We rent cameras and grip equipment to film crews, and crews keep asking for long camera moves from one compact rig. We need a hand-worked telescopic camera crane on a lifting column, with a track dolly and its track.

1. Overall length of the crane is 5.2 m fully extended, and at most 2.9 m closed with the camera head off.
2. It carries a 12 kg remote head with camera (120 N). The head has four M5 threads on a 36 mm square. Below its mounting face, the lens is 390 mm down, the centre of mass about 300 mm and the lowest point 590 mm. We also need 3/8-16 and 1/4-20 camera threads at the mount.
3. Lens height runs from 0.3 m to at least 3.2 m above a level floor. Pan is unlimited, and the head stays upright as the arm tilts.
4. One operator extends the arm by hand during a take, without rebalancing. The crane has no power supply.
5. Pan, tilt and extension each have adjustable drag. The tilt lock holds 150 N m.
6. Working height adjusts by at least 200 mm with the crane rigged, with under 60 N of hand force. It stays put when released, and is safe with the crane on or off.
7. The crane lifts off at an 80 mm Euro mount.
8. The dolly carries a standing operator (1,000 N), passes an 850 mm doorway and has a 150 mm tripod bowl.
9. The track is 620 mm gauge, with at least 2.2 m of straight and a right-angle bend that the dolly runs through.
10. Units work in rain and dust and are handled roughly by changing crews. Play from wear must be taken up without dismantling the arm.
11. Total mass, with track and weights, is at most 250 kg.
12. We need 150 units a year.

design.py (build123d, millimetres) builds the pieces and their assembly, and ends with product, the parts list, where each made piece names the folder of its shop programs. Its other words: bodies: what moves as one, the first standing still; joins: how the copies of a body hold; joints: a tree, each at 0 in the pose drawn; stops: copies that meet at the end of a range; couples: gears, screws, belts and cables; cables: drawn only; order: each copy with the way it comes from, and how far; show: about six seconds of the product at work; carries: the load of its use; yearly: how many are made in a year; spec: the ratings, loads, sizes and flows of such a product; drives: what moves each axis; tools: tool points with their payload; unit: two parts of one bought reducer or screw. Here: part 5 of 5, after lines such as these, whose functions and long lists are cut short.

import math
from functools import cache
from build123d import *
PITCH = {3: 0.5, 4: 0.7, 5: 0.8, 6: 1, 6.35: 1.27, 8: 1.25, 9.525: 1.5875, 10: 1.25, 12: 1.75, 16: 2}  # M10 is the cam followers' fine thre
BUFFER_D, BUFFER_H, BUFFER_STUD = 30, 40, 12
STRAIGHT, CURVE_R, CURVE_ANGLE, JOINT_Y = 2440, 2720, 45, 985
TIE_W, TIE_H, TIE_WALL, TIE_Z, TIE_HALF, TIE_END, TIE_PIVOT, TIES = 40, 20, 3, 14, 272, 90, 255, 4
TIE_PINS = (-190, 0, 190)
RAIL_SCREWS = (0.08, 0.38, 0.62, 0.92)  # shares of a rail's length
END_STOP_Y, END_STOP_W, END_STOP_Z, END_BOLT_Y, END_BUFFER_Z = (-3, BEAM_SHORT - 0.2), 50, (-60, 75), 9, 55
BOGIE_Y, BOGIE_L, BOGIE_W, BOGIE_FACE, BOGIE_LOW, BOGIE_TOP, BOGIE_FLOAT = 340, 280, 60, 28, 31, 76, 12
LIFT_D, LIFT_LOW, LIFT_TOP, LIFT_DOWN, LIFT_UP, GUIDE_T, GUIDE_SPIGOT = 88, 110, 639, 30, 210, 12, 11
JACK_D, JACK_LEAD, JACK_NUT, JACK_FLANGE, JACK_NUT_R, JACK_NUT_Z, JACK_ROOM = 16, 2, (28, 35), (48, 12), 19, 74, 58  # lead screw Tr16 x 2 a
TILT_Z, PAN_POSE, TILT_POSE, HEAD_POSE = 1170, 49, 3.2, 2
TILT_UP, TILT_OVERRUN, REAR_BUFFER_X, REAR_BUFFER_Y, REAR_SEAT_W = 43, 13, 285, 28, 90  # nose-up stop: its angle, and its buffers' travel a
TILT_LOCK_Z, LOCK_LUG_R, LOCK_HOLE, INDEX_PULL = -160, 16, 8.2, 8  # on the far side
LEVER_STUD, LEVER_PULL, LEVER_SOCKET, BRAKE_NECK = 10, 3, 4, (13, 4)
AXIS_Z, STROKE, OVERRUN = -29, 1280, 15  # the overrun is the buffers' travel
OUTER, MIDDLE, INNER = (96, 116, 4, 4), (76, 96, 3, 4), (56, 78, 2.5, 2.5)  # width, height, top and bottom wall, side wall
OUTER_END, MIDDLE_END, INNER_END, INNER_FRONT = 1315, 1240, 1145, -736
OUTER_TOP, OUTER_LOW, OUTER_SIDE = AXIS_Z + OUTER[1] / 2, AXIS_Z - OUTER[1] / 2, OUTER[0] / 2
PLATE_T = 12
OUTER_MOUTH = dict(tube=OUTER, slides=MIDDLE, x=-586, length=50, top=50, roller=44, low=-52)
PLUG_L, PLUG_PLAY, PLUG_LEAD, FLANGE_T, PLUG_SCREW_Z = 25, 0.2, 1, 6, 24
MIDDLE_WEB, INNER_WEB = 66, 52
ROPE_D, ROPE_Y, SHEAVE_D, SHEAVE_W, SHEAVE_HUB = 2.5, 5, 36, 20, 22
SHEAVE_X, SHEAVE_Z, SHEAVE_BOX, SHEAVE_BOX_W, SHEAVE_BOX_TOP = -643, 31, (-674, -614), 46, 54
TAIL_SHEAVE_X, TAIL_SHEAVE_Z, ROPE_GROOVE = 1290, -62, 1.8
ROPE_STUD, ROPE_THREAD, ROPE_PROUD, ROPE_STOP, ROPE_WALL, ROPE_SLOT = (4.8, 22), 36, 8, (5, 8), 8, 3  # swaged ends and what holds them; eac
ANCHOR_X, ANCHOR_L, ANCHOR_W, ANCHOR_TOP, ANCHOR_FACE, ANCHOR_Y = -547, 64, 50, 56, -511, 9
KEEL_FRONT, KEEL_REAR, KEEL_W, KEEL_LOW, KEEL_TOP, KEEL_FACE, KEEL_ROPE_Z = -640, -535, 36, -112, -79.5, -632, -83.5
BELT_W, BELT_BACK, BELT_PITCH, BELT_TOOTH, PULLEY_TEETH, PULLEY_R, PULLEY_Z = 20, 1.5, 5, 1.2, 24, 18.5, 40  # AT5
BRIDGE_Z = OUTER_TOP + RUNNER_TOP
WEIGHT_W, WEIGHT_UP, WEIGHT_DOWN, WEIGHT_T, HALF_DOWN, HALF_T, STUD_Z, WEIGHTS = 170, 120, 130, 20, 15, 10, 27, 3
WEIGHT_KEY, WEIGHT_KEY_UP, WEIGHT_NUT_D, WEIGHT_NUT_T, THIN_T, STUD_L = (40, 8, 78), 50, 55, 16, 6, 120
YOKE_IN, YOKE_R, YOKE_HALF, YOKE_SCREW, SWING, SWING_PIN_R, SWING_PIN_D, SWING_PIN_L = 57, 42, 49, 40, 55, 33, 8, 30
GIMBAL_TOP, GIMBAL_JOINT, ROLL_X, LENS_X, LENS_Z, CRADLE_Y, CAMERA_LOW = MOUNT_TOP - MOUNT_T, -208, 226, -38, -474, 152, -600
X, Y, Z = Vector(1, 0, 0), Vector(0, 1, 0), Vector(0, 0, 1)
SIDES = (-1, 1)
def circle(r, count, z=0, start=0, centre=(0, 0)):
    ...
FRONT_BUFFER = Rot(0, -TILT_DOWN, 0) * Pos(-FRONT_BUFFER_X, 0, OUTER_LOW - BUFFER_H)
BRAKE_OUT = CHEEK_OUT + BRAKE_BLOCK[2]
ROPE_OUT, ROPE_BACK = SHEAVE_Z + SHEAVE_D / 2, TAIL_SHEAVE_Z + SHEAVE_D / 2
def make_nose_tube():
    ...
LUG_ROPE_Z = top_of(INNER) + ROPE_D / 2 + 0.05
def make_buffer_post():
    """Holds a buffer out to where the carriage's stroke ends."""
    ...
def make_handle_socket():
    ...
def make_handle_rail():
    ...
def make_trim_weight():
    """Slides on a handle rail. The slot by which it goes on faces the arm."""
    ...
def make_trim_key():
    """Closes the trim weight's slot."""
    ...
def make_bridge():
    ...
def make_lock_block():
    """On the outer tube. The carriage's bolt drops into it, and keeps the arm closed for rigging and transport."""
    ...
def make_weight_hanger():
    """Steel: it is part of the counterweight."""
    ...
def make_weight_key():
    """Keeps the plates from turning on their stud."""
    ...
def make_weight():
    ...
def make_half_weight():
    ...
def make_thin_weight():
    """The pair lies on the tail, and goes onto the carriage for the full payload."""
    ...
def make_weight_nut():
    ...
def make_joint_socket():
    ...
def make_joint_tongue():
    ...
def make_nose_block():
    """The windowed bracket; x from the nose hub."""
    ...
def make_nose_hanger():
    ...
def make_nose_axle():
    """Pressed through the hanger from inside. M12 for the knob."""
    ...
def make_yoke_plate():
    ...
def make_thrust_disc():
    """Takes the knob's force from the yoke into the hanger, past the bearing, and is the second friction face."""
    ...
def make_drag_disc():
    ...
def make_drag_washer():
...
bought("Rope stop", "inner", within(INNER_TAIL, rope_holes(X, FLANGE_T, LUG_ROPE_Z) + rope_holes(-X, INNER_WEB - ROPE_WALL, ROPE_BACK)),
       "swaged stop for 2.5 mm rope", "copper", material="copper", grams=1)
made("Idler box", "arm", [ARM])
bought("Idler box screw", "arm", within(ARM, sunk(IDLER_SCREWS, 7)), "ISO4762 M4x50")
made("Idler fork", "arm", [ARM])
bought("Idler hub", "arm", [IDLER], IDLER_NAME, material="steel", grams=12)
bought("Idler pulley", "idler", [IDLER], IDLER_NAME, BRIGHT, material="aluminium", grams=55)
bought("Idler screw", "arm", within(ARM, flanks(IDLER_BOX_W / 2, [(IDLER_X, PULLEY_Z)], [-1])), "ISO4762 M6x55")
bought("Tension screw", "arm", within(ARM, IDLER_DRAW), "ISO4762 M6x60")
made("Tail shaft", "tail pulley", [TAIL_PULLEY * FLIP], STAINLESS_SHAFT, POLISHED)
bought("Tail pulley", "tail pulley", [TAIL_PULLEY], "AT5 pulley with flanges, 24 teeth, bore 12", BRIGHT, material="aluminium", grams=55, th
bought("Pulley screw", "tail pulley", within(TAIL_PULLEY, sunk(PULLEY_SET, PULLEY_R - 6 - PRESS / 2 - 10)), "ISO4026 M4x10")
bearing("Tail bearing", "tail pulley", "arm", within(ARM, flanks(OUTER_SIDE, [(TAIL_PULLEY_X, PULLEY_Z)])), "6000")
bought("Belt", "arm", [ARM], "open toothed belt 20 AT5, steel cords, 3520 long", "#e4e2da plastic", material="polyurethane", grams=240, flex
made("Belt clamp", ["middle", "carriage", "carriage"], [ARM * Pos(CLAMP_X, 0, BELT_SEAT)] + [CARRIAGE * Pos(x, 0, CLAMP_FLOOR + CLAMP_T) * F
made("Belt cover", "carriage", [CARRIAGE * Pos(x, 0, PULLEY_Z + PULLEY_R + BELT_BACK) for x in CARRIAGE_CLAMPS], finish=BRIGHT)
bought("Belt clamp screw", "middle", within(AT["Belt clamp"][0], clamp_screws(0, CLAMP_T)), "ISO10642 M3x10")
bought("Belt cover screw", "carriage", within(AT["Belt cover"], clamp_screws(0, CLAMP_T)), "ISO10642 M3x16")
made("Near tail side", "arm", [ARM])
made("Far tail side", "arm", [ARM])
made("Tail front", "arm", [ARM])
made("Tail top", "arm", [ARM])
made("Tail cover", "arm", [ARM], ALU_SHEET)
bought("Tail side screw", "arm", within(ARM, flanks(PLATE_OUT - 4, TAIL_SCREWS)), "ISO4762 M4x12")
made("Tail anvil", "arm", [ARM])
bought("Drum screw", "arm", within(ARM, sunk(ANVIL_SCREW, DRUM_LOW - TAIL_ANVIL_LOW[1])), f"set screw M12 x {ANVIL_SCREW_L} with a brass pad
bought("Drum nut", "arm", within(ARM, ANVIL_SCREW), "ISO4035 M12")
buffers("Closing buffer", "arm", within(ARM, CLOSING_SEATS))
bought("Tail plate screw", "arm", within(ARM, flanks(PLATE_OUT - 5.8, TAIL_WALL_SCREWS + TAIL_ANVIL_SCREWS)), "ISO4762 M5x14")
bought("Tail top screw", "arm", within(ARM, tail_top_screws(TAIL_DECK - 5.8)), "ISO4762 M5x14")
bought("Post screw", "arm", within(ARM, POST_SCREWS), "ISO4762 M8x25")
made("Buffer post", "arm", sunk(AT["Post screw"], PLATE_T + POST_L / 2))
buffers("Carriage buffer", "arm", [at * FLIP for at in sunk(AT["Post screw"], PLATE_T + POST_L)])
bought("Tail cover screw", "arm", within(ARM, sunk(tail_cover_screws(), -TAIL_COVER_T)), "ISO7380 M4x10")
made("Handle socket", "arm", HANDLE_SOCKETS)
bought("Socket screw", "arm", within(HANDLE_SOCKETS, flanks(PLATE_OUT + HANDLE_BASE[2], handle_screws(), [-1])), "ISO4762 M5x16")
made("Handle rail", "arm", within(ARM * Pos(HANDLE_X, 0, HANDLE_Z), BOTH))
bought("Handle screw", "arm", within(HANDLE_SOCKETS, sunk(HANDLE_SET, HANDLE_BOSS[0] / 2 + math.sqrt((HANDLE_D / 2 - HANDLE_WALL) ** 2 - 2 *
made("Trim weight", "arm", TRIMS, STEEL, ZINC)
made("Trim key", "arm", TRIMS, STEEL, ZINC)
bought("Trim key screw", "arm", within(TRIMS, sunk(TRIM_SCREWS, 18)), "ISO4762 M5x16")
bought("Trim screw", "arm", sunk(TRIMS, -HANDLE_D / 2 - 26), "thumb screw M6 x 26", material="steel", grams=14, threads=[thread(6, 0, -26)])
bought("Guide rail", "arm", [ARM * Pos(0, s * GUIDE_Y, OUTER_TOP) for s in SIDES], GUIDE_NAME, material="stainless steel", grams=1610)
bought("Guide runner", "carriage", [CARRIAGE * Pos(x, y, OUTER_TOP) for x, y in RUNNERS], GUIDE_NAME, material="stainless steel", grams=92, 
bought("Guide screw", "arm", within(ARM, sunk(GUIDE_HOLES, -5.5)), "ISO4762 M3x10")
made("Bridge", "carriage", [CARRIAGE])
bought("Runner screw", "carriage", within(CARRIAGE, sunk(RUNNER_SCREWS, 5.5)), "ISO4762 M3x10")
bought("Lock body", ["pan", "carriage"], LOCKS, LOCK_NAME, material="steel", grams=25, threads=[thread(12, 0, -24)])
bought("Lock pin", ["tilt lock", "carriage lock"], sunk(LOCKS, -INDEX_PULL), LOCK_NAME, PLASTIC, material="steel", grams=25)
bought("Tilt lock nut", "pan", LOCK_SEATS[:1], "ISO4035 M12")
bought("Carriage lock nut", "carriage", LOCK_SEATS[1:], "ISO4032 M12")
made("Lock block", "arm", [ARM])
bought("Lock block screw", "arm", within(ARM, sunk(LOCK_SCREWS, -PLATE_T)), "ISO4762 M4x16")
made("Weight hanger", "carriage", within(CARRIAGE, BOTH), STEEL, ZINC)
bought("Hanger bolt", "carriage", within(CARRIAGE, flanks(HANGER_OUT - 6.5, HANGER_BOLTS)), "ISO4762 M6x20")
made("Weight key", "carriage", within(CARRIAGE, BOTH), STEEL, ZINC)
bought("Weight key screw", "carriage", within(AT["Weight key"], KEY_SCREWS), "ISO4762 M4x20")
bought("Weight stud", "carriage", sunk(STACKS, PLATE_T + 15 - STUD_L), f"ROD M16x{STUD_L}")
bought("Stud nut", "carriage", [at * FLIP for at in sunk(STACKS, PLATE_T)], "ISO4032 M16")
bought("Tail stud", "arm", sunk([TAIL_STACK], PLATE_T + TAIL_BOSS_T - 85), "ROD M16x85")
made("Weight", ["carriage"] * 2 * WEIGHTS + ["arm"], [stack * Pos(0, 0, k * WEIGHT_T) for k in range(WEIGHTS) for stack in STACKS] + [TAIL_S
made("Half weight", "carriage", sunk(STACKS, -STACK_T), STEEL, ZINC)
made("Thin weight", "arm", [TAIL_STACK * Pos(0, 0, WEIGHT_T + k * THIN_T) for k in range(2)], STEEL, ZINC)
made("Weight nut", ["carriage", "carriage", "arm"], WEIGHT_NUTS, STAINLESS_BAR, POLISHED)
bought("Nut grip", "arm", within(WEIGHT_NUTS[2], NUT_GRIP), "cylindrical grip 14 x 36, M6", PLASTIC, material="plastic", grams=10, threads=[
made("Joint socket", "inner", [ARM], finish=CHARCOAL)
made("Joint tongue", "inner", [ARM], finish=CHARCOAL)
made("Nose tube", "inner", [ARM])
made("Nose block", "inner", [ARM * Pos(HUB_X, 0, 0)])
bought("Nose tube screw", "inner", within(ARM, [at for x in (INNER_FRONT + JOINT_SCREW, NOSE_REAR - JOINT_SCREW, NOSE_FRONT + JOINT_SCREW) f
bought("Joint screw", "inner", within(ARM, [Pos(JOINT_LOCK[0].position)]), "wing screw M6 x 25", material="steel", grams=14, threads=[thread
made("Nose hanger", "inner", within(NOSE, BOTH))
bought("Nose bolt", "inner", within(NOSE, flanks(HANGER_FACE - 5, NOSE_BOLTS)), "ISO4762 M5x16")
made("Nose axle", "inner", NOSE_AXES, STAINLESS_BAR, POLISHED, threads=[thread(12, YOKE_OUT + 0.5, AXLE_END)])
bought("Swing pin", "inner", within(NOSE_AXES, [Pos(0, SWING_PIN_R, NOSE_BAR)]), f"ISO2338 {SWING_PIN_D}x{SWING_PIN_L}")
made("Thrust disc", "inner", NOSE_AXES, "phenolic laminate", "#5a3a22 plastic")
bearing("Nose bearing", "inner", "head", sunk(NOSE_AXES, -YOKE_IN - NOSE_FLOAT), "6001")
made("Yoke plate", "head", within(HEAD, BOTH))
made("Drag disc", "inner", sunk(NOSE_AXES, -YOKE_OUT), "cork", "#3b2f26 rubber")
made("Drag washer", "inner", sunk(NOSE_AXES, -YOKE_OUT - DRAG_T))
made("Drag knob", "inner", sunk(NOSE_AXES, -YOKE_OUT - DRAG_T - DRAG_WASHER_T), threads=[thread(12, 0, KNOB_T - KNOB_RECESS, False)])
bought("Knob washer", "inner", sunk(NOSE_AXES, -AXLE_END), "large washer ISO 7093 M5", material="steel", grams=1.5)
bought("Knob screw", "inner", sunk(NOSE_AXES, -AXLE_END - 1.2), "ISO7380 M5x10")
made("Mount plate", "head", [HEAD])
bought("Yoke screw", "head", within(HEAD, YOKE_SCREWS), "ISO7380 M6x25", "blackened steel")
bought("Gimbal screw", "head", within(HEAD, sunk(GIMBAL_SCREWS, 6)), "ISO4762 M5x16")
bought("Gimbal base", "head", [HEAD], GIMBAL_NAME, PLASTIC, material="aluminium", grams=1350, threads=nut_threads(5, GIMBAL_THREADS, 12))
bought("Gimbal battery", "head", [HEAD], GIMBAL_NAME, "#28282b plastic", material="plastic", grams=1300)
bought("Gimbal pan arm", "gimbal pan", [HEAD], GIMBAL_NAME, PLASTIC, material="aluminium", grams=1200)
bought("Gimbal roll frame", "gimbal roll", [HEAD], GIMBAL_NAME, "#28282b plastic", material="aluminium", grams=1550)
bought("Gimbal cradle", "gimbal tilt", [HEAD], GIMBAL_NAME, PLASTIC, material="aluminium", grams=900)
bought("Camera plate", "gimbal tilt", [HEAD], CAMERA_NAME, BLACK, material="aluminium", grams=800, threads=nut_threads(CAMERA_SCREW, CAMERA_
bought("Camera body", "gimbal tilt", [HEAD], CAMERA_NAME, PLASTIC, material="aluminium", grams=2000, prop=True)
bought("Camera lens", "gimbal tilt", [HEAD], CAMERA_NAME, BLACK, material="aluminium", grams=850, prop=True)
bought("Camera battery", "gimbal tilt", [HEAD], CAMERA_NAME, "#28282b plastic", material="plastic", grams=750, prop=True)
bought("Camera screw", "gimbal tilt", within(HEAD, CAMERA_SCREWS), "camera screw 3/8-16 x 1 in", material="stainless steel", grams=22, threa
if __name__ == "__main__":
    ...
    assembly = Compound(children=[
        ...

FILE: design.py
        *[at * make_buffer() for at in AT["Closing buffer"]],  # Closing buffer
        *[at * standard("ISO4762 M5x14") for at in AT["Tail plate screw"]],  # Tail plate screw
        *[at * standard("ISO4762 M5x14") for at in AT["Tail top screw"]],  # Tail top screw
        *[at * standard("ISO4762 M8x25") for at in AT["Post screw"]],  # Post screw
        *[at * make_buffer_post() for at in AT["Buffer post"]],  # Buffer post
        *[at * make_buffer() for at in AT["Carriage buffer"]],  # Carriage buffer
        *[at * standard("ISO7380 M4x10") for at in AT["Tail cover screw"]],  # Tail cover screw
        *[at * make_handle_socket() for at in AT["Handle socket"]],  # Handle socket
        *[at * standard("ISO4762 M5x16") for at in AT["Socket screw"]],  # Socket screw
        *[at * make_handle_rail() for at in AT["Handle rail"]],  # Handle rail
        *[at * standard("ISO4026 M5x28") for at in AT["Handle screw"]],  # Handle screw
        *[at * make_trim_weight() for at in AT["Trim weight"]],  # Trim weight
        *[at * make_trim_key() for at in AT["Trim key"]],  # Trim key
        *[at * standard("ISO4762 M5x16") for at in AT["Trim key screw"]],  # Trim key screw
        *[at * wing_screw(26) for at in AT["Trim screw"]],  # Trim screw
        *[at * make_guide_rail() for at in AT["Guide rail"]],  # Guide rail
        *[at * make_guide_runner() for at in AT["Guide runner"]],  # Guide runner
        *[at * standard("ISO4762 M3x10") for at in AT["Guide screw"]],  # Guide screw
        AT["Bridge"][0] * make_bridge(),  # Bridge-1
        *[at * standard("ISO4762 M3x10") for at in AT["Runner screw"]],  # Runner screw
        *[at * make_index_body() for at in AT["Lock body"]],  # Lock body
        *[at * make_index_pin() for at in AT["Lock pin"]],  # Lock pin
        AT["Tilt lock nut"][0] * standard("ISO4035 M12"),  # Tilt lock nut-1
        AT["Carriage lock nut"][0] * standard("ISO4032 M12"),  # Carriage lock nut-1
        AT["Lock block"][0] * make_lock_block(),  # Lock block-1
        *[at * standard("ISO4762 M4x16") for at in AT["Lock block screw"]],  # Lock block screw
        *[at * make_weight_hanger() for at in AT["Weight hanger"]],  # Weight hanger
        *[at * standard("ISO4762 M6x20") for at in AT["Hanger bolt"]],  # Hanger bolt
        *[at * make_weight_key() for at in AT["Weight key"]],  # Weight key
        *[at * standard("ISO4762 M4x20") for at in AT["Weight key screw"]],  # Weight key screw
        *[at * standard(f"ROD M16x{STUD_L}") for at in AT["Weight stud"]],  # Weight stud
        *[at * standard("ISO4032 M16") for at in AT["Stud nut"]],  # Stud nut
        AT["Tail stud"][0] * standard("ROD M16x85"),  # Tail stud-1
        *[at * make_weight() for at in AT["Weight"]],  # Weight
        *[at * make_half_weight() for at in AT["Half weight"]],  # Half weight
        *[at * make_thin_weight() for at in AT["Thin weight"]],  # Thin weight
        *[at * make_weight_nut() for at in AT["Weight nut"]],  # Weight nut
        AT["Nut grip"][0] * make_nut_grip(),  # Nut grip-1
        AT["Joint socket"][0] * make_joint_socket(),  # Joint socket-1
        AT["Joint tongue"][0] * make_joint_tongue(),  # Joint tongue-1
        AT["Nose tube"][0] * make_nose_tube(),  # Nose tube-1
        AT["Nose block"][0] * make_nose_block(),  # Nose block-1
        *[at * standard("ISO7380 M5x10") for at in AT["Nose tube screw"]],  # Nose tube screw
        AT["Joint screw"][0] * wing_screw(25),  # Joint screw-1
        *[at * make_nose_hanger() for at in AT["Nose hanger"]],  # Nose hanger
        *[at * standard("ISO4762 M5x16") for at in AT["Nose bolt"]],  # Nose bolt
        *[at * make_nose_axle() for at in AT["Nose axle"]],  # Nose axle
        *[at * standard(f"ISO2338 {SWING_PIN_D}x{SWING_PIN_L}") for at in AT["Swing pin"]],  # Swing pin
        *[at * make_thrust_disc() for at in AT["Thrust disc"]],  # Thrust disc
        *[at * inner_ring("6001") for at in AT["Nose bearing inner ring"]],  # Nose bearing inner ring
        *[at * outer_ring("6001") for at in AT["Nose bearing outer ring"]],  # Nose bearing outer ring
        *[at * make_yoke_plate() for at in AT["Yoke plate"]],  # Yoke plate
        *[at * make_drag_disc() for at in AT["Drag disc"]],  # Drag disc
        *[at * make_drag_washer() for at in AT["Drag washer"]],  # Drag washer
        *[at * make_drag_knob() for at in AT["Drag knob"]],  # Drag knob
        *[at * sleeve(5.3, 15, 0, 1.2) for at in AT["Knob washer"]],  # Knob washer
        *[at * standard("ISO7380 M5x10") for at in AT["Knob screw"]],  # Knob screw
        AT["Mount plate"][0] * make_mount_plate(),  # Mount plate-1
        *[at * standard("ISO7380 M6x25") for at in AT["Yoke screw"]],  # Yoke screw
        *[at * standard("ISO4762 M5x16") for at in AT["Gimbal screw"]],  # Gimbal screw
        AT["Gimbal base"][0] * make_gimbal_base(),  # Gimbal base-1
        AT["Gimbal battery"][0] * make_gimbal_battery(),  # Gimbal battery-1
        AT["Gimbal pan arm"][0] * make_gimbal_pan_arm(),  # Gimbal pan arm-1
        AT["Gimbal roll frame"][0] * make_gimbal_roll_frame(),  # Gimbal roll frame-1
        AT["Gimbal cradle"][0] * make_gimbal_cradle(),  # Gimbal cradle-1
        AT["Camera plate"][0] * make_camera_plate(),  # Camera plate-1
        AT["Camera body"][0] * make_camera_body(),  # Camera body-1
        AT["Camera lens"][0] * make_camera_lens(),  # Camera lens-1
        AT["Camera battery"][0] * make_camera_battery(),  # Camera battery-1
        *[at * make_camera_screw() for at in AT["Camera screw"]],  # Camera screw
    ])


# ================================================================ motion, assembly and ratings
def numbers(vector):
    return [round(v, 5) + 0 for v in vector]


def point(frame, *at):
    return numbers((frame * Pos(*at)).position)


def way(frame, direction):
    return numbers((frame * Pos(direction)).position - frame.position)


def copies(name, pick=slice(None)):
    names = [f"{name}-{k + 1}" for k in range(len(AT[name]))]
    return names[pick] if isinstance(pick, slice) else [names[k] for k in pick]


def joint(name, kind, on, frame, axis=Z, moves=None, **words):
    return {"name": name, "type": kind, "on": on, "moves": moves or name, "at": point(frame), "axis": way(frame, axis), **words}


def put(names, direction=Z, travel=40, pick=slice(None)):
    """Steps that bring copies in along a direction of their own, one step for each direction; several names go in together."""
    names = [names] if isinstance(names, str) else names
    steps = {}
    for together in zip(*(copies(name, pick) for name in names)):
        frame = AT[names[0]][int(together[0].rpartition("-")[2]) - 1]
        key = (tuple(way(frame, direction)), together[0] if len(names) > 1 else "")
        steps.setdefault(key, {"put": [], "from": way(frame, direction), "travel": travel})["put"] += together
    return list(steps.values())


def rings(name):
    return [f"{name} outer ring", f"{name} inner ring"]


def group(name, steps, frame, direction, travel):
    return [{"group": name, "steps": steps}, {"put": [f"@{name}"], "from": way(frame, direction), "travel": travel}]


def part_of(k, count):
    return slice(k * count, (k + 1) * count)


def tilt_stop(seat):
    rim = [(seat * Pos(r, s, BUFFER_H)).position for r, s, _ in circle(BUFFER_D / 2, 8)]
    side = math.copysign(1, seat.position.X)
    return round(side * min(math.degrees(math.acos(OUTER_LOW / -math.hypot(p.X, p.Z)) - math.atan2(abs(p.X), -p.Z)) for p in rim) - TILT_POSE, 2)


def brake_steps(k, screw, pick):
    return group(BRAKE_BODIES[k], put(screw, pick=[pick]) + put("Brake tip", -Z, 15, [k]), BRAKES[k], Z, 70) + put(["Lever insert", "Lever hub", "Lever rod", "Lever grip"], Z, 14, [k])


def lock_steps(k, nut):
    return group(f"lock {k + 1}", put(["Lock body", "Lock pin"], pick=[k]) + put(nut, -Z, 30), LOCKS[k], Z, 40)


def stud_steps(k):
    """A pair of ropes' threaded ends, each with its nut and lock nut."""
    return put("Rope stud", -Z, 60, part_of(k, 2)) + put("Rope nut", Z, 40, part_of(k, 2)) + put("Rope nut", Z, 40, part_of(k + 2, 2))


def lifted_in(name, pick, reach):
    """Plates come down between the stud's end and the handle rail, and slide onto the stud."""
    return [{"put": copies(name, [k]), "path": [way(AT[name][k], reach * Z), way(ARM, 300 * Z)]} for k in pick]


def tail_steps(k, word):
    """A sliding tube with its tail block and stop blocks."""
    fittings = (put(f"{word} tail block") + put("Follower bush", Z, 30, part_of(k, 2)) + put(["Follower stud", "Follower ring"], Z, 30, part_of(k, 4)) + put("Bush screw", Z, 50, part_of(k, 2))
                + put("Peg screw", Z, 50, part_of(k, 2)) + put("Guide peg", Z, 25, part_of(k, 2)))
    if k:
        fittings += [{"put": copies("Rope stop", pick), "from": way(ARM, direction), "travel": 30} for pick, direction in (([0, 1], Z), ([2], -Y), ([3], Y))]
    else:
        fittings += put(["Sheave", "Sheave hub"], X, 50, [1]) + put("Tail sheave screw", Z, 70)
    return (put(f"{word} tube") + group(f"{word} tail", fittings, ARM, X, 40) + put("Tail block screw", Z, 20, part_of(k, 4))
            + (put("Stop nut", Z, 20) if k else []) + put("Stop block", -Y, 20, part_of(k, 2)) + put(f"{word} stop screw", Z, 20))

def collar_steps(k, word):
    """The rollers, the plates and the bar between them, then bearings, pads and covers."""
    axle = put(f"{word} top axle") + put(f"{word} top roller", Z, 110)
    return (put(f"{word} roller", Y, 60) + group(f"{word} top axle", axle, ARM, Z, 50) + put(f"{word} collar plate", -Y, 40, [1]) + put(f"{word} collar bar") + put(f"{word} collar plate", -Y, 40, [0])
            + put("Collar plate screw", Z, 25, part_of(k, 4)) + put("Collar bar screw", Z, 25, part_of(k, 4)) + put("Axle set screw", Z, 25, [k]) + put("Axle lock screw", Z, 25, [k])
            + put(rings("Roller bearing"), Z, 25, part_of(k, 2)) + put("Roller cap", Z, 20, part_of(k, 2)) + put("Roller cap screw", Z, 20, part_of(k, 6))
            + put("Side pad", Z, 30, part_of(k, 2)) + put("Pad cover", Z, 20, [k]) + put("Adjuster cover", Z, 20, [k]) + put("Pad cover screw", Z, 25, part_of(k, 8))
            + put("Pad screw", Z, 20, [k]) + put("Pad nut", Z, 20, [k]))


def section_steps(k, beams, rails):
    """One section of track, built upside down and pushed onto the cones of the one before."""
    screws = range(8) if not k else [*range(4 + 4 * k, 8 + 4 * k), *range(12 + 4 * k, 16 + 4 * k)]
    steps = [step for name, pick in rails for step in put(name, pick=pick)] + put("Rail nut", Z, 20, screws) + [step for name, pick in beams for step in put(name, -Z, pick=pick)]
    ties = [n for n in range(len(TIE_AT)) if n not in JOINT_TIES]
    steps += put("Rail screw", Z, 70, screws) + put("Tie foot", -Z, 70, part_of(k, 2 * TIES)) + [step for name in ("Foot sleeve", "Foot screw") for step in put(name, Z, 55, part_of(k, 4 * TIES))]
    steps += put("Tie", pick=[i for i, n in enumerate(ties) if n // TIES == k]) + put("End tie", pick=[i for i, n in enumerate(JOINT_TIES) if n // TIES == k]) + put("Tie screw", pick=part_of(k, 2 * TIES))
    steps += put("Rail cone", pick=part_of(k, 2)) if k < 2 else []
    return group(f"track section {k + 1}", steps, SECTIONS[k][0], Y, 50) if k else steps


TRACK_STEPS = (section_steps(0, [("Straight beam", [0, 1])], [("Straight rail", [0, 1])])
               + [step for k in (0, 1) for step in section_steps(k + 1, [("Outer curve beam", [k]), ("Inner curve beam", [k])], [("Outer curve rail", [k]), ("Inner curve rail", [k])])]
               + put("Tie nut", Z, 20) + put("Track buckle") + put("Tie stud") + put("End stop", -Y, 30) + put("End stop screw", Z, 60) + put("End post stud") + put("End post") + put("End buffer"))
FOOT_STEPS = (put("Column foot") + put(["Jack bearing housing", "Jack bearing sleeve"], Z, 80) + put("Jack bearing screw", Z, 70)
              + group("jack", put(["Lead screw", "Lead nut"]) + put("Guide plug", Z, 300) + put("Lead nut screw"), DECK, Z, 90) + put("Jack locknut", -Z))
DOLLY_STEPS = ([step for k in range(4) for step in group(f"bogie {k + 1}", put("Bogie bar", pick=[k]) + put(["Track wheel", "Wheel hub"], Z, 40, part_of(k, 8)) + put("Wheel screw", Z, 60, part_of(k, 8)), DECK, Z, 100)]
               + put("Thrust pad")
               + group("deck", put("Deck") + put("Bowl", Z, 70) + put("Deck cover") + put("Deck socket") + put("Deck screw") + put("Edge screw") + group("column foot", FOOT_STEPS, DECK, Z, 40) + put("Column bolt"), DECK, Z, 100) + put("King pin", Z, 70))
COLUMN_STEPS = (put(["Gearbox case", "Gearbox output", "Gearbox input"], Z, 50) + put("Lift tube", Z, 280) + put("Guide plug screw")
                + group("column tube", put("Column tube") + put("Foot clamp", -Z) + put("Ring screw", Z, 50, [0]), DECK, Z, 650)
                + put("Column head", Z, 180) + put("Column head screw") + put("Clamp collar", Z, 140) + put("Collar screw") + put("Clamp lever", Z, 50)
                + group("crank plate", put("Crank plate") + put("Crank bush", Z, 20) + put("Crank shaft", -Z, 80), CRANK, Z, 60) + put("Crank plate screw") + put("Gearbox screw", Z, 70)
                + put("Crank", Z, 20) + put("Crank screw", Z, 20) + put(["Knob pin", "Crank knob"], Z, 20) + put("Socket clamp") + put("Ring screw", Z, 50, [1]))
PAN_STEPS = (put("Pan base", Z, 70) + put("Pan disc") + put("Pan spindle") + put("Spindle bolt", Z, 120)
             + group("pan hub", put("Pan hub") + put(rings("Pan bearing"), -Z, 50, [0]) + put("Pan seal", -Z), FULCRUM, Z, 120)
             + put(rings("Pan bearing"), -Z, 50, [1]) + put("Pan nut") + put("Pan cap") + put("Pan cap screw")
             + group("caliper", put("Pan caliper") + put("Brake lining", Y, 50, [0]), FULCRUM, -Y, 60) + put("Caliper screw", Z, 60) + brake_steps(0, "Brake screw", 0)
             + put("Fulcrum box", Z, 90) + put("Box bolt", Z, 90) + put("Tilt post stud") + put("Tilt post") + put("Buffer seat", X) + put("Buffer seat screw", Z, 100) + put("Rear buffer"))
SADDLE_STEPS = (put("Outer tube") + put("Saddle block", -Z) + put("Sector", -Y)
                + [step for k, name in enumerate(("Saddle plate", "Lock plate")) for step in group(name.lower(), put(name) + put("Trunnion", -Z, 45, [k]), AT[name][0], -Y, 30)]
                + put("Saddle bolt") + put("Saddle screw"))
TILT_STEPS = (put("Plain cheek", -Y) + put("Cheek bolt", pick=part_of(1, 6)) + group("outer tube", SADDLE_STEPS, ARM, -Y, 250) + put("Brake cheek", -Y) + put("Cheek bolt", pick=part_of(0, 6))
              + put(rings("Tilt bearing")) + put("Trunnion washer") + put("Trunnion screw") + put("Bearing cap") + put("Cap screw") + put("Tilt buffer")
              + group("anvil", put("Brake anvil") + put("Brake lining", Z, 40, [1]), FULCRUM, -X, 220) + put("Brake block", -Y) + put("Block screw") + put("Anvil screw", Z, 50) + brake_steps(2, "Tilt brake screw", 0)
              + lock_steps(0, "Tilt lock nut"))
SLIDER_STEPS = (tail_steps(0, "Middle") + group("inner tube", tail_steps(1, "Inner") + put("Tube stay", -X, 90) + put("Stay screw", Z, 20), ARM, -X, 2000) + collar_steps(1, "Middle")
                + group("sheave box", put("Sheave box") + put(["Sheave", "Sheave hub"], Y, 50, [0]) + put("Front sheave screw", Z, 50), ARM, Z, 40) + put("Sheave box screw"))
IDLER_STEPS = put("Idler box") + put("Idler fork", -Z) + put(["Idler pulley", "Idler hub"], Y, 60) + put("Idler screw", Z, 60) + put("Tension screw", Z, 70)
TAIL_STEPS = (put("Far tail side", Y) + group("tail shaft", put("Tail shaft") + put("Tail pulley", Z, 80) + put("Pulley screw") + put(rings("Tail bearing"), Z, 20), ARM, -Y, 130) + put("Tail front", -Y, 120)
              + group("tail anvil", put("Tail anvil") + put("Closing buffer") + put("Drum screw") + put("Drum nut"), ARM, X, 100)
              + put("Near tail side", -Y, 30) + put("Tail side screw") + put("Tail plate screw")
              + put("Buffer post", -Z) + put("Post screw", Z, 30) + put("Carriage buffer"))
ARM_STEPS = (group("sliding tubes", SLIDER_STEPS, ARM, -X, 2000) + group("keel", put("Rope keel") + stud_steps(1), ARM, -Z, 40) + put("Keel screw") + collar_steps(0, "Outer")
             + group("rope anchor", put("Rope anchor") + stud_steps(0), ARM, Z, 40) + put("Anchor screw")
             + [{"put": copies("Guide rail", [k]) + copies("Guide runner", [k, k + 2]), "from": way(ARM, Z), "travel": 40} for k in (0, 1)] + put("Guide screw")
             + group("idler", IDLER_STEPS, ARM, Z, 40) + put("Idler box screw", Z, 60) + put("Lock block", Y) + put("Lock block screw")
             + put("Bridge") + put("Runner screw") + lock_steps(1, "Carriage lock nut") + put("Belt clamp", -Z, 30, [1, 2]) + TAIL_STEPS
             + put("Belt clamp", Z, 60, [0]) + [{"put": copies("Belt"), "in_place": "threaded"}] + put("Belt clamp screw", Z, 60) + put("Belt cover") + put("Belt cover screw")
             + put("Tail top") + put("Tail top screw") + put("Tail cover", X - Z) + put("Tail cover screw") + brake_steps(1, "Brake screw", 1)
             + [step for k in (0, 1) for step in group(f"hanger {k + 1}", put("Weight hanger", pick=[k]) + put("Weight key", -Y, pick=[k]) + put("Weight key screw", pick=part_of(k, 2))
                                                        + put("Weight stud", pick=[k]) + put("Stud nut", pick=[k]), AT["Weight hanger"][k], -Y, 40)]
             + put("Hanger bolt") + put("Tail stud") + put("Handle socket", -Y) + put("Socket screw", Z, 70))
NOSE_STEPS = (put("Nose tube") + put("Joint tongue", X) + put("Nose block", -X) + put("Nose tube screw", pick=slice(4, None))
              + [step for k in (0, 1) for step in group(f"nose hanger {k + 1}", put("Nose hanger", pick=[k]) + put("Nose axle", -Z, 55, [k]) + put("Swing pin", pick=[k]), NOSE_AXES[k], Z, 30)]
              + put("Nose bolt") + put("Thrust disc") + put(rings("Nose bearing")) + put("Yoke plate", -Y)
              + put("Drag disc") + put("Drag washer") + put("Drag knob") + put("Knob washer") + put("Knob screw"))
GIMBAL_STEPS = (put(["Gimbal base", "Gimbal battery", "Gimbal pan arm", "Gimbal roll frame", "Gimbal cradle"]) + put("Mount plate") + put("Gimbal screw")
                + [{"put": [f"Camera {name}-1" for name in ("plate", "body", "lens", "battery")], "from": way(HEAD, -X), "travel": 400}] + put("Camera screw", Z, 60))
YOKE_STEPS = [{"put": copies("Yoke screw", [k, k + 2]), "path": [way(HEAD, -30 * Z), way(HEAD, 250 * s * Y)]} for k, s in enumerate(SIDES)]
STUD_OUT = STUD_L - PLATE_T - 15 + 2  # from the hanger's face to past the stud's end
LOAD_STEPS = (put("Handle rail", -Y, 200) + put("Handle screw", Z, 250) + [step for k in range(WEIGHTS) for step in lifted_in("Weight", (2 * k, 2 * k + 1), STUD_OUT - k * WEIGHT_T)]
              + lifted_in("Half weight", (0, 1), STUD_OUT - STACK_T) + put("Weight", Z, 90, [2 * WEIGHTS]) + put("Thin weight", Z, 60, [0]) + put("Thin weight", Z, 60, [1])
              + put("Weight nut", Z, 50) + put("Nut grip") + put("Trim weight", -Y, 70) + put("Trim key", -X, 140) + put("Trim key screw") + put("Trim screw"))

TILT_RANGE = [tilt_stop(FRONT_BUFFER), TILT_UP - TILT_POSE]
LEVEL_RANGE = [s * SWING + TILT_POSE + HEAD_POSE for s in SIDES]
DOLLY_BACK = JOINT_Y - STRAIGHT + END_STOP_Y[1] + BUFFER_H + BOGIE_Y + BOGIE_L / 2
DOLLY_ON = JOINT_Y - BOGIE_Y - BOGIE_L / 2  # from here on the bogies swivel into the curve
CLAMP_THROW, PAN_THROW, TAIL_THROW = 111.5, 191.5, 132.3  # from tight, until the lever meets the column, the buffer seat or the tail weights
TILT_THROW = 360 * (BRAKE_OUT - OUTER_SIDE) / PITCH[16]  # until the screw is out of its block
CRANK_RANGE = [360 * lift / JACK_LEAD for lift in (-LIFT_DOWN, LIFT_UP)]
BELT_A_TURN, STUD_BACK = PULLEY_TEETH * BELT_PITCH, ROPE_THREAD - ROPE_PROUD + ROPE_STUD[1]
GIMBAL_CENTRE = HEAD * Pos(LENS_X, 0, LENS_Z)


def rope(side, sheave, wrap, start, end):
    """From its stud on the outer tube, half round a sheave of the middle tube, to its stop in the inner tube's tail."""
    (x, z), y, r = sheave, side * ROPE_Y, SHEAVE_D / 2
    turn = [("middle", (x + wrap * r * math.sin(a), y, z - wrap * r * math.cos(a)), (wrap * math.cos(a), 0, wrap * math.sin(a))) for a in (0, math.pi / 2, math.pi)]
    through = [*(("arm", (a, side * b, c), (wrap, 0, 0)) for a, b, c in start), *turn, ("inner", (end[0], y, end[1]), (-wrap, 0, 0))]
    return {"d": ROPE_D, "finish": POLISHED, "through": [[body, point(ARM, *at), way(ARM, Vector(direction))] for body, at, direction in through]}


def lead(d, *points):
    return {"d": d, "finish": RUBBER, "through": [["gimbal tilt", point(HEAD, *at), way(HEAD, Vector(direction).normalized())] for at, direction in points]}


product = {
    "name": "Telescopic camera crane on a track dolly",
    "yearly": 150,
    "pieces": PIECES,
    "bodies": {body: [copy for name in AT for copy, of in zip(copies(name), BODY[name]) if of == body] for body in dict.fromkeys(of for name in AT for of in BODY[name])},

    # Screws and studs that stay tight are set with medium threadlocker, the levers' inserts, the top axles' far screws and the followers in their bushes with strong, which isn't listed as a join
    "joins": [[a, b, how] for firsts, seconds, how in (
        (copies("Rail cone"), copies("Straight rail") + ["Outer curve rail-1", "Inner curve rail-1"], "glue"),
        (copies("Rail nut"), times(len(RAIL_SCREWS), *copies("Straight rail"), *copies("Outer curve rail"), *copies("Inner curve rail")), "crimp"),
        (copies("Tie nut"), times(len(TIE_PINS), *copies("End tie")), "crimp"),
        (copies("Stop nut"), times(4, "Inner tube-1"), "crimp"),
        (copies("Pan seal"), copies("Pan hub"), "press"),
        (copies("Brake lining"), ["Pan caliper-1", "Brake anvil-1"], "glue"),
        (copies("Brake tip"), copies("Brake screw") + copies("Tilt brake screw"), "glue"),
        (copies("Crank bush"), copies("Crank plate"), "press"),
        (["Foot clamp-1", "Column tube-1"], ["Column tube-1", "Column foot-1"], "clamp"),
        (["Socket clamp-1", "Lift tube-1"], ["Lift tube-1", "Pan base-1"], "clamp"),
        (copies("Trunnion"), ["Saddle plate-1", "Lock plate-1"], "press"),
        (copies("Tail pulley"), copies("Tail shaft"), "press"),
        (copies("Roller bearing inner ring"), times(2, "Outer roller-1", "Middle roller-1"), "press"),
        (copies("Tail bearing inner ring"), times(2, "Tail shaft-1"), "press"),
        (copies("Pan bearing outer ring"), times(2, "Pan hub-1"), "press"),
        (copies("Nose bearing inner ring"), copies("Nose axle"), "press"),
        (copies("Nose axle"), copies("Nose hanger"), "press"),
        (copies("Swing pin"), copies("Nose hanger"), "press"),
    ) for a, b in zip(firsts, seconds)],
    "joints": [
        joint("dolly", "slide", "track", DECK, Y, range=[DOLLY_BACK, DOLLY_ON], lifts_off=True),
        *(joint(body, "hinge", "dolly", at, slack=True) for body, at in zip(BODY["Bogie bar"], BOGIES)),
        *(joint(body, "hinge", on, at) for body, on, at in zip(BODY["Track wheel"], BODY["Wheel hub"], WHEELS)),
        joint("clamp lever", "screw", "dolly", CLAMP_LEVER, pitch=PITCH[8], range=[0, CLAMP_THROW]),
        joint("crank", "hinge", "dolly", CRANK, -Z, range=CRANK_RANGE, after={"clamp lever": 60}, holds_by=["Lead screw-1", "Lead nut-1"]),
        joint("crank knob", "hinge", "crank", KNOB),
        joint("lead screw", "hinge", "dolly", COLUMN),
        joint("lift", "slide", "dolly", COLUMN, range=[-LIFT_DOWN, LIFT_UP], holds_by=["Lead nut-1", "Lead screw-1"]),
        joint("pan", "hinge", "lift", FULCRUM, holds_by=["Brake tip-1", "Pan disc-1"]),
        joint("tilt", "hinge", "pan", FULCRUM, Y, "arm", range=TILT_RANGE, after={"crank": CRANK_RANGE[1], "level": 40}, holds_by=["Brake tip-3", "Sector-1"]),
        joint("pan brake", "screw", "pan", BRAKES[0], pitch=PITCH[16], range=[0, PAN_THROW]),
        joint("tail brake", "screw", "arm", BRAKES[1], pitch=PITCH[16], range=[0, TAIL_THROW]),
        joint("tilt brake", "screw", "pan", BRAKES[2], pitch=PITCH[16], range=[0, TILT_THROW], comes_out=True),
        *(joint(body, "slide", on, at, range=[0, LEVER_PULL], holds_by=[insert, hub]) for body, on, at, insert, hub in zip(LEVER_BODIES, BRAKE_BODIES, BRAKES, copies("Lever insert"), copies("Lever hub"))),
        joint("tilt lock", "slide", "pan", LOCKS[0], -Z, range=[0, INDEX_PULL], after={"tilt": -TILT_POSE}, holds_by=["Lock body-1", "Lock pin-1"]),
        joint("carriage lock", "slide", "carriage", LOCKS[1], -Z, range=[0, INDEX_PULL], holds_by=["Lock body-2", "Lock pin-2"]),
        joint("carriage", "slide", "arm", CARRIAGE * Pos(0, 0, BRIDGE_Z), X, range=[0, STROKE], holds_by=["Brake tip-2", "Tail shaft-1"]),
        joint("tail pulley", "hinge", "arm", TAIL_PULLEY),
        joint("idler", "hinge", "arm", IDLER),
        joint("middle", "slide", "arm", ARM * Pos(0, 0, AXIS_Z), -X, range=[0, STROKE]),
        joint("inner", "slide", "middle", ARM * Pos(0, 0, AXIS_Z), -X, range=[0, STROKE]),
        *(joint(f"{word} {roller}", "hinge", body, AT[f"{word.title()} {roller}"][0]) for _, _, body, word in MOUTHS for roller in ("roller", "top roller")),
        *(joint(body, "hinge", on, at) for body, on, at in zip(BODY["Follower ring"], BODY["Follower stud"], FOLLOWERS)),
        *(joint(body, "hinge", "middle", at) for body, at in zip(BODY["Sheave"], SHEAVES)),
        joint("level", "hinge", "inner", NOSE, Y, "head", range=LEVEL_RANGE, holds_by=["Drag disc-1", "Yoke plate-1"]),
        joint("gimbal pan", "hinge", "head", HEAD * Pos(0, 0, GIMBAL_JOINT)),
        joint("gimbal roll", "hinge", "gimbal pan", HEAD * Pos(ROLL_X, 0, LENS_Z), X, range=[-45, 45]),
        # The gimbal's own range; this camera's lens meets the pan arm 61 degrees up, where its end point is then set
        joint("gimbal tilt", "hinge", "gimbal roll", GIMBAL_CENTRE, Y, range=[-135, 135]),
    ],
    "stops": [
        {"joint": "dolly", "at": DOLLY_BACK, "between": ["Bogie bar-1", "End buffer-1"]},
        {"joint": "clamp lever", "at": CLAMP_THROW, "between": ["Clamp lever-1", "Column tube-1"]},
        {"joint": "crank", "at": CRANK_RANGE[0], "between": ["Guide plug-1", "Column foot-1"]},
        {"joint": "crank", "at": CRANK_RANGE[1], "between": ["Lift tube-1", "Crank plate-1"]},
        {"joint": "tilt", "at": TILT_RANGE[0], "between": ["Outer tube-1", "Tilt buffer-1"]},
        {"joint": "tilt", "at": TILT_RANGE[1], "between": ["Outer tube-1", "Rear buffer-1"]},
        {"joint": "pan brake", "at": PAN_THROW, "between": ["Lever grip-1", "Buffer seat-1"]},
        {"joint": "tail brake", "at": TAIL_THROW, "between": ["Lever grip-2", "Weight-7"]},
        {"joint": "carriage", "at": 0, "between": ["Middle tail block-1", "Closing buffer-1"]},
        {"joint": "carriage", "at": STROKE, "between": ["Bridge-1", "Carriage buffer-1"]},
        *({"joint": "level", "at": at, "between": ["Yoke plate-1", "Swing pin-1"]} for at in LEVEL_RANGE),
    ],
    "couples": [
        {"follows": "lead screw", "drive": "crank", "ratio": -1, "between": ["Gearbox output-1", "Gearbox input-1"], "unit": True},
        {"follows": "lift", "drive": "lead screw", "ratio": -JACK_LEAD / 360, "between": ["Lead nut-1", "Lead screw-1"], "unit": True},
        {"follows": "tail pulley", "drive": "carriage", "ratio": 360 / BELT_A_TURN, "between": ["Tail pulley-1", "Belt clamp-2"], "belt": "Belt-1"},
        {"follows": "idler", "drive": "tail pulley", "between": ["Idler pulley-1", "Tail pulley-1"], "belt": "Belt-1"},
        {"follows": "middle", "drive": "tail pulley", "ratio": BELT_A_TURN / 360, "between": ["Belt clamp-1", "Tail pulley-1"], "belt": "Belt-1"},
        {"follows": "inner", "drive": "middle", "ratio": 1, "cable": True},
    ],
    "drives": [  # the bought gimbal's own motors; their torques are estimates
        {"joint": "gimbal pan", "by": ["Gimbal base-1", "Gimbal pan arm-1"], "rated": 3, "peak": 6, "speed": 200},
        {"joint": "gimbal roll", "by": ["Gimbal pan arm-1", "Gimbal roll frame-1"], "rated": 3, "peak": 6, "speed": 200},
        {"joint": "gimbal tilt", "by": ["Gimbal roll frame-1", "Gimbal cradle-1"], "rated": 3, "peak": 6, "speed": 200},
    ],
    # The crane is worked by hand and has no supply. Both supply rails lie inside bought units:
    # gimbal, two 22.8 V batteries, 20 A peak: its own drivers feed the pan, roll and tilt motors and read their encoders through its slip ring, and its stop button cuts them;
    # camera, one 14.4 V battery, 3 A: a lead to the body, and a lead from the body to the focus motor.
    "cables": [
        *(rope(s, (SHEAVE_X, SHEAVE_Z), -1, [(ANCHOR_FACE - STUD_BACK, ANCHOR_Y, ROPE_OUT)], (INNER_END + FLANGE_T + ROPE_STOP[1], LUG_ROPE_Z)) for s in SIDES),
        *(rope(s, (TAIL_SHEAVE_X, TAIL_SHEAVE_Z), 1, [(KEEL_FACE + STUD_BACK, ROPE_Y, KEEL_ROPE_Z), (OUTER_MOUTH["x"] + OUTER_MOUTH["length"] / 2, ROPE_Y, OUTER_LOW + OUTER[2] + ROPE_D / 2 + 0.1)],
               (INNER_END + INNER_WEB - ROPE_WALL - ROPE_STOP[1], ROPE_BACK)) for s in SIDES),
        lead(4, ((82, 0, -350), (-1, 0, -0.2)), ((45, -12, -352), (-1, 0, -0.3)), ((22, -25, -386), (0, 0, -1))),
        lead(3, ((-60, -40, -390), (0, 0, 1)), ((-135, -48, -362), (-1, 0, 0)), ((-208, -37, -424), (0, 1, -0.6))),
    ],

    "order": (TRACK_STEPS + DOLLY_STEPS + COLUMN_STEPS + PAN_STEPS + TILT_STEPS + ARM_STEPS + put("Joint socket", -X) + put("Nose tube screw", pick=slice(0, 4))
              + group("nose", NOSE_STEPS, ARM, -X, 60) + put("Joint screw") + group("gimbal", GIMBAL_STEPS, HEAD, -Z, 60) + YOKE_STEPS + LOAD_STEPS),
    "show": [
        {"move": {"clamp lever": 60}, "seconds": 0.3},
        {"move": {"crank": 360 * 60 / JACK_LEAD, "carriage": STROKE, "tilt": 15, "level": -15, "dolly": 300, "gimbal tilt": -20}, "seconds": 2.2},
        {"move": {"tilt": 30, "level": -30, "pan": -45, "dolly": -500, "gimbal pan": 60, "gimbal tilt": -45, "gimbal roll": 10}, "seconds": 2},
        {"move": {"crank": 0, "carriage": 0, "tilt": 0, "level": 0, "pan": 0, "dolly": 0, "gimbal pan": 0, "gimbal tilt": 0, "gimbal roll": 0}, "seconds": 2.2},
        {"move": {"clamp lever": 0}, "seconds": 0.3},
    ],
    "tools": [{"on": "Mount plate-1", "at": point(HEAD, 0, 0, GIMBAL_TOP), "payload_kg": 12}],
    "carries": [{"on": ["Deck-1"], "newtons": 1000}],  # an operator rides on the deck
    "spec": {
        "grams": 225000,
        "loads": [{"on": "Mount plate-1", "newtons": 120}, {"joint": "tilt", "newton_metres": 150}],
        "work": [*({"drive": "carriage", "by": "arm", "out": tube, "travel": STROKE} for tube in ("middle", "inner")), {"drive": "crank", "by": "hand", "out": "lift", "travel": LIFT_DOWN + LIFT_UP}],
        "mates": [["Mount plate-1", "3/8-16"], ["Mount plate-1", "1/4-20"]],
    },
}
